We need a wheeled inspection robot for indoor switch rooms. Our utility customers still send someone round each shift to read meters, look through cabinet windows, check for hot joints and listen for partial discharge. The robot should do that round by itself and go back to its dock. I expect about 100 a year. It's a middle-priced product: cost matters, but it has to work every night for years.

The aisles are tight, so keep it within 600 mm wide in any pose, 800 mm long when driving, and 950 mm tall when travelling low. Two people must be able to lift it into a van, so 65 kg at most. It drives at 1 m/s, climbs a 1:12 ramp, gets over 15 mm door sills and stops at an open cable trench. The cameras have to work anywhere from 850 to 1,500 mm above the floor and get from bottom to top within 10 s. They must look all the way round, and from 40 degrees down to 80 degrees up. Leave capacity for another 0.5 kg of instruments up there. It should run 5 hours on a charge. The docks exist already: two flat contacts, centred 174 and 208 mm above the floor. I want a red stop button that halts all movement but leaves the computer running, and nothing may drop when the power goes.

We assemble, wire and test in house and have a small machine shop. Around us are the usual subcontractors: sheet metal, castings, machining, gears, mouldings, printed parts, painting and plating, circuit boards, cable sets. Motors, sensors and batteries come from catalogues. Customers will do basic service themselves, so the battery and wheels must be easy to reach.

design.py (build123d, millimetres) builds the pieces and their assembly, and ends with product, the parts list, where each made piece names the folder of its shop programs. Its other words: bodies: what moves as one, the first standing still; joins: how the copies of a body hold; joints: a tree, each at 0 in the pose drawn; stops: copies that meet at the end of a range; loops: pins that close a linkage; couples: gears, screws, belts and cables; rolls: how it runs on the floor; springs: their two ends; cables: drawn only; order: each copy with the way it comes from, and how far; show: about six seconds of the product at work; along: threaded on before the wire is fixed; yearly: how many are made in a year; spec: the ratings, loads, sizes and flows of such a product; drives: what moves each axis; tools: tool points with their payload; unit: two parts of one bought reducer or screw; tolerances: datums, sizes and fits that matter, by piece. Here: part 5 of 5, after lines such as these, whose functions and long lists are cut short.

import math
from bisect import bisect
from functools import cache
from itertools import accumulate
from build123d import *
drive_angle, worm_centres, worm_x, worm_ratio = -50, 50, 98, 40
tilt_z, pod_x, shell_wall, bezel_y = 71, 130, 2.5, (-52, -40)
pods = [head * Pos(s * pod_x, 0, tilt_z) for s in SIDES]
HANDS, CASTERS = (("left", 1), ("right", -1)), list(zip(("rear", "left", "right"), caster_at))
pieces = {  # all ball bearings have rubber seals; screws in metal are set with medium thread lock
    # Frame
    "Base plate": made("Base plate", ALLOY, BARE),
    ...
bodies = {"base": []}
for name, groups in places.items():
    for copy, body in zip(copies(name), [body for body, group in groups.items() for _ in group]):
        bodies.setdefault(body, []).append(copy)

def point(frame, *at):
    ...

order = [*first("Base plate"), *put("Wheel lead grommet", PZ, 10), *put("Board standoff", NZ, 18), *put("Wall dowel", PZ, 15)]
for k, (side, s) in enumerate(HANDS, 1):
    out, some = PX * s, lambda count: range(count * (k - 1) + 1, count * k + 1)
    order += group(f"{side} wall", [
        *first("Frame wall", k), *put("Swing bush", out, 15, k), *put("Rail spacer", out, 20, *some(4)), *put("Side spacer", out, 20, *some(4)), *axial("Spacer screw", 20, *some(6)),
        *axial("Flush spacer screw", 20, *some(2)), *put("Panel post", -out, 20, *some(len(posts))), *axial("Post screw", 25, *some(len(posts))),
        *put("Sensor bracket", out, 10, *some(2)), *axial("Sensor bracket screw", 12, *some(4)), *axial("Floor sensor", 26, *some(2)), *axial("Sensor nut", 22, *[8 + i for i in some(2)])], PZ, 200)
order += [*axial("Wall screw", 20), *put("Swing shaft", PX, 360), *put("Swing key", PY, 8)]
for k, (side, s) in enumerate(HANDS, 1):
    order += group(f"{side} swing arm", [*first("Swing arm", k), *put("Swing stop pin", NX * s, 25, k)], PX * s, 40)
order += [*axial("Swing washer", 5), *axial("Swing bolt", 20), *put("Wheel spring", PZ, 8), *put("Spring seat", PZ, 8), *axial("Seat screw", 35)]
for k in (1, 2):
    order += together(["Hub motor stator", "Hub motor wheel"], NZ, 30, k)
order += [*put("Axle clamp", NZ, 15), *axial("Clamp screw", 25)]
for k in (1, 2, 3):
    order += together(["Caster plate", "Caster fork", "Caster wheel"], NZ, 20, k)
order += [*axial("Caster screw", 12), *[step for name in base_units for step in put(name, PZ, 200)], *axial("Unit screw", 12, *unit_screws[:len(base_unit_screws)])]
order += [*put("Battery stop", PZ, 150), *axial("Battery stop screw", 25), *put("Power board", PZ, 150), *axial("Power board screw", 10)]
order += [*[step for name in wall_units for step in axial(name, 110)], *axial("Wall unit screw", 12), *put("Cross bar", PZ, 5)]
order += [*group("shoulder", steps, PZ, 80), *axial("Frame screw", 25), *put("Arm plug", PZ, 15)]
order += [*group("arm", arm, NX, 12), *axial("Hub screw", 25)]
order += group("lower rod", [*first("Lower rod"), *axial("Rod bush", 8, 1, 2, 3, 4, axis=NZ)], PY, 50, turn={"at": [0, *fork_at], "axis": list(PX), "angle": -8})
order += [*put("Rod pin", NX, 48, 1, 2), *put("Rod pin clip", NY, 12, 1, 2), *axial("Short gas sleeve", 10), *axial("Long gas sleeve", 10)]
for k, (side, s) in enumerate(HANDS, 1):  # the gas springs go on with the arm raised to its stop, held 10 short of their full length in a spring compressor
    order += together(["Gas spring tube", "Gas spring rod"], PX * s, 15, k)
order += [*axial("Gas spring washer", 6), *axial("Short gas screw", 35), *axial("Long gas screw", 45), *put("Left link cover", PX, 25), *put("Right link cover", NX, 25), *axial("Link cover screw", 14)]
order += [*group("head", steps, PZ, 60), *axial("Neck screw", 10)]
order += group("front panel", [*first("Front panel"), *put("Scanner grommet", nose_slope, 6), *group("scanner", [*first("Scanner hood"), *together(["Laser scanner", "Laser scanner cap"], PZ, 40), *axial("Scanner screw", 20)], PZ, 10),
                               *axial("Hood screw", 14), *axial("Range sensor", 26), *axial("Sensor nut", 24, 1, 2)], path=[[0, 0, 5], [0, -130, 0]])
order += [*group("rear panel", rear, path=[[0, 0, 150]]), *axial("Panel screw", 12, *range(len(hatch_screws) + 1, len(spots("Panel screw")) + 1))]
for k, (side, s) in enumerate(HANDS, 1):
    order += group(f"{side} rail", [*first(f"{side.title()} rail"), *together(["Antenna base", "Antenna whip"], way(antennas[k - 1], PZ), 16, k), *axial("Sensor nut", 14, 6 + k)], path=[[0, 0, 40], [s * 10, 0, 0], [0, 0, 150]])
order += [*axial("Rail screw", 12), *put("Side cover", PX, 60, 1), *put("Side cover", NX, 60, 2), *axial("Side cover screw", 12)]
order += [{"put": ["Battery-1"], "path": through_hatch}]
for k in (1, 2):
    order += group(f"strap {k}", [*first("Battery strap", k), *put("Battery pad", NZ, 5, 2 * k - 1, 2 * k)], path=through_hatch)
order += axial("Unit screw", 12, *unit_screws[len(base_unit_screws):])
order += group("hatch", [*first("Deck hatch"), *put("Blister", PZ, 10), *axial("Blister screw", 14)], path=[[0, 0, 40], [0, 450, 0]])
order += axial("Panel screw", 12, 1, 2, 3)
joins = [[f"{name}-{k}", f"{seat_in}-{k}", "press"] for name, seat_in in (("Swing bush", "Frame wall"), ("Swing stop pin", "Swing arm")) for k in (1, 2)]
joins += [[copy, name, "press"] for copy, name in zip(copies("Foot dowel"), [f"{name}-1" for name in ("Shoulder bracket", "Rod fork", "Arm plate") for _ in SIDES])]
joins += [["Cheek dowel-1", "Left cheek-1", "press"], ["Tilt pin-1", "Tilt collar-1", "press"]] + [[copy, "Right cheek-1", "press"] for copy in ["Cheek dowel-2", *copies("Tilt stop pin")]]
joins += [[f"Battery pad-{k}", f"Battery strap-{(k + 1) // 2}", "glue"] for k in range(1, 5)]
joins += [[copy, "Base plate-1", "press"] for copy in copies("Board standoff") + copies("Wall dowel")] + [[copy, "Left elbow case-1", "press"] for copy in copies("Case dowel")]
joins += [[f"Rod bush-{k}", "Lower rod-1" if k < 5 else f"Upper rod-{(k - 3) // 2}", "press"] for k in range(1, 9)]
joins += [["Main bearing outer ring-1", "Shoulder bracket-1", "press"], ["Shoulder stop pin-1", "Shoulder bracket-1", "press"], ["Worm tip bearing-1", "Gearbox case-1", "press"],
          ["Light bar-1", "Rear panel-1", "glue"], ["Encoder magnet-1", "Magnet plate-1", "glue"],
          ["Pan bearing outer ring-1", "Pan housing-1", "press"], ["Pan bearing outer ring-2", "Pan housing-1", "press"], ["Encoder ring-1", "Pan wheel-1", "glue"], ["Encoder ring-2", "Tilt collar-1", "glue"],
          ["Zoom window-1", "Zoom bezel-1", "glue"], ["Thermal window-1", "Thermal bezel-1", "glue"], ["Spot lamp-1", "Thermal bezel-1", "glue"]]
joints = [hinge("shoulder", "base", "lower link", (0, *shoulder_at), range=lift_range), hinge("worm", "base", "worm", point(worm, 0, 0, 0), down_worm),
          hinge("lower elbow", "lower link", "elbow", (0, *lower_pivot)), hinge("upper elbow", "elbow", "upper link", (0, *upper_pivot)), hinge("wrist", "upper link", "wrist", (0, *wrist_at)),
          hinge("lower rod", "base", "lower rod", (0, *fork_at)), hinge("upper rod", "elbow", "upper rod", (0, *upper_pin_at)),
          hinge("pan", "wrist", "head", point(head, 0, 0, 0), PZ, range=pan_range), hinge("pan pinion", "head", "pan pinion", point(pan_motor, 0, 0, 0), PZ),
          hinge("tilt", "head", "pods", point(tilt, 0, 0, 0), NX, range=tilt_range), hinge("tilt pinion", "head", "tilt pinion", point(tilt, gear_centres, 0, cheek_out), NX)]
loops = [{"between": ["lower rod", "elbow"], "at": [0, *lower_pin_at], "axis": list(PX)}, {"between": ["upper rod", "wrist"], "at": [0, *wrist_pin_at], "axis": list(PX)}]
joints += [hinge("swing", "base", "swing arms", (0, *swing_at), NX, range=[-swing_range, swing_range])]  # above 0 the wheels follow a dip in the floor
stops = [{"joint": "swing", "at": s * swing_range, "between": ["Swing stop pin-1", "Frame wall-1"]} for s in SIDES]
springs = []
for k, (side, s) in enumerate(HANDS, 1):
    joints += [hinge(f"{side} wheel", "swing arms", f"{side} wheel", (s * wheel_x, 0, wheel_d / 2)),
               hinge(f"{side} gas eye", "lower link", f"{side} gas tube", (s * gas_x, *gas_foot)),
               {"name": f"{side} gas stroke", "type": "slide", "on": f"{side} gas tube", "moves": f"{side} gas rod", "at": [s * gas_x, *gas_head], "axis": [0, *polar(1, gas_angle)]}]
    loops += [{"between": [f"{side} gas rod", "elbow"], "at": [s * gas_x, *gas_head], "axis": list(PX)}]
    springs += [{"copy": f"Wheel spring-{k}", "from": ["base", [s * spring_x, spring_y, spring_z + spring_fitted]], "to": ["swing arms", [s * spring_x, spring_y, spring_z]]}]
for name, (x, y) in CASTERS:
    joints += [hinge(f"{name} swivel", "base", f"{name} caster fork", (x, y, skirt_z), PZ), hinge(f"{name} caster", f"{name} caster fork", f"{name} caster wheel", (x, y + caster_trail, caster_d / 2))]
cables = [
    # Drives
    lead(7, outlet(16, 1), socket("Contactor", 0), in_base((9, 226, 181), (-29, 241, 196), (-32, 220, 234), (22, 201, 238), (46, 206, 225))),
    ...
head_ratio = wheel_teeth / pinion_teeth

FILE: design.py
product = {
    "name": "Switchgear inspection robot",
    "yearly": 100,
    "pieces": pieces,
    "bodies": bodies,
    "joins": joins,
    "joints": joints,
    "loops": loops,
    "stops": stops,
    "springs": springs,
    "couples": [{"follows": "upper elbow", "drive": "lower elbow", "ratio": 1, "between": ["Sector-2", "Sector-1"]},
                {"follows": "worm", "drive": "shoulder", "ratio": worm_ratio, "between": ["Worm-1", "Worm wheel-1"], "unit": True},
                {"follows": "pan pinion", "drive": "pan", "ratio": head_ratio, "between": ["Pinion-1", "Pan wheel-1"]},
                {"follows": "tilt pinion", "drive": "tilt", "ratio": -head_ratio, "between": ["Pinion-2", "Tilt wheel-1"]}],
    # The shoulder's brake acts through 25:1 and 40:1; pan and tilt are held by their motors' worms
    "drives": [{"joint": "shoulder", "by": ["Lift motor-1", "Lift motor shaft-1"], "rated": 80, "peak": 160, "speed": 18, "brake": True},
               {"joint": "pan", "by": ["Head motor-1", "Head motor shaft-1"], "rated": 2, "peak": 4, "speed": 60},
               {"joint": "tilt", "by": ["Head motor-2", "Head motor shaft-2"], "rated": 2, "peak": 4, "speed": 45},
               *[{"joint": f"{side} wheel", "by": [f"Hub motor stator-{k}", f"Hub motor wheel-{k}"], "rated": 6, "peak": 15, "speed": 675, "brake": True} for k, (side, _) in enumerate(HANDS, 1)]],
    "tools": [{"on": "Zoom bezel-1", "at": point(pods[0], 0, bezel_y[0], 0), "payload_kg": 0.5}],  # harder on tilt than the roof, where the payload's holes are
    "rolls": {"along": [0, -1, 0], "wheels": [[f"{side} wheel", f"Hub motor wheel-{k}"] for k, (side, _) in enumerate(HANDS, 1)] + [[f"{name} caster", f"Caster wheel-{k}"] for k, (name, _) in enumerate(CASTERS, 1)]},
    "tolerances": {"together": [["Left elbow case", "Right elbow case"]]},  # the dowel holes are reamed in line with the halves screwed shut; the programs ream each half alone
    "cables": cables,
    "order": order,
    "show": [{"move": {"roll": 400, "shoulder": -25}, "seconds": 1.5}, {"move": {"pan": -90, "tilt": -20}, "seconds": 1}, {"light": True, "seconds": 0.4},
             {"move": {"shoulder": 45, "tilt": 50}, "seconds": 2}, {"move": {"pan": 90, "tilt": 0}, "seconds": 1.2}, {"move": {"pan": 0, "shoulder": 0, "roll": 0}, "seconds": 1.4}],
    "spec": {"grams": 53000, "volts": 25.6, "watts": 110, "run_hours": 5},
}
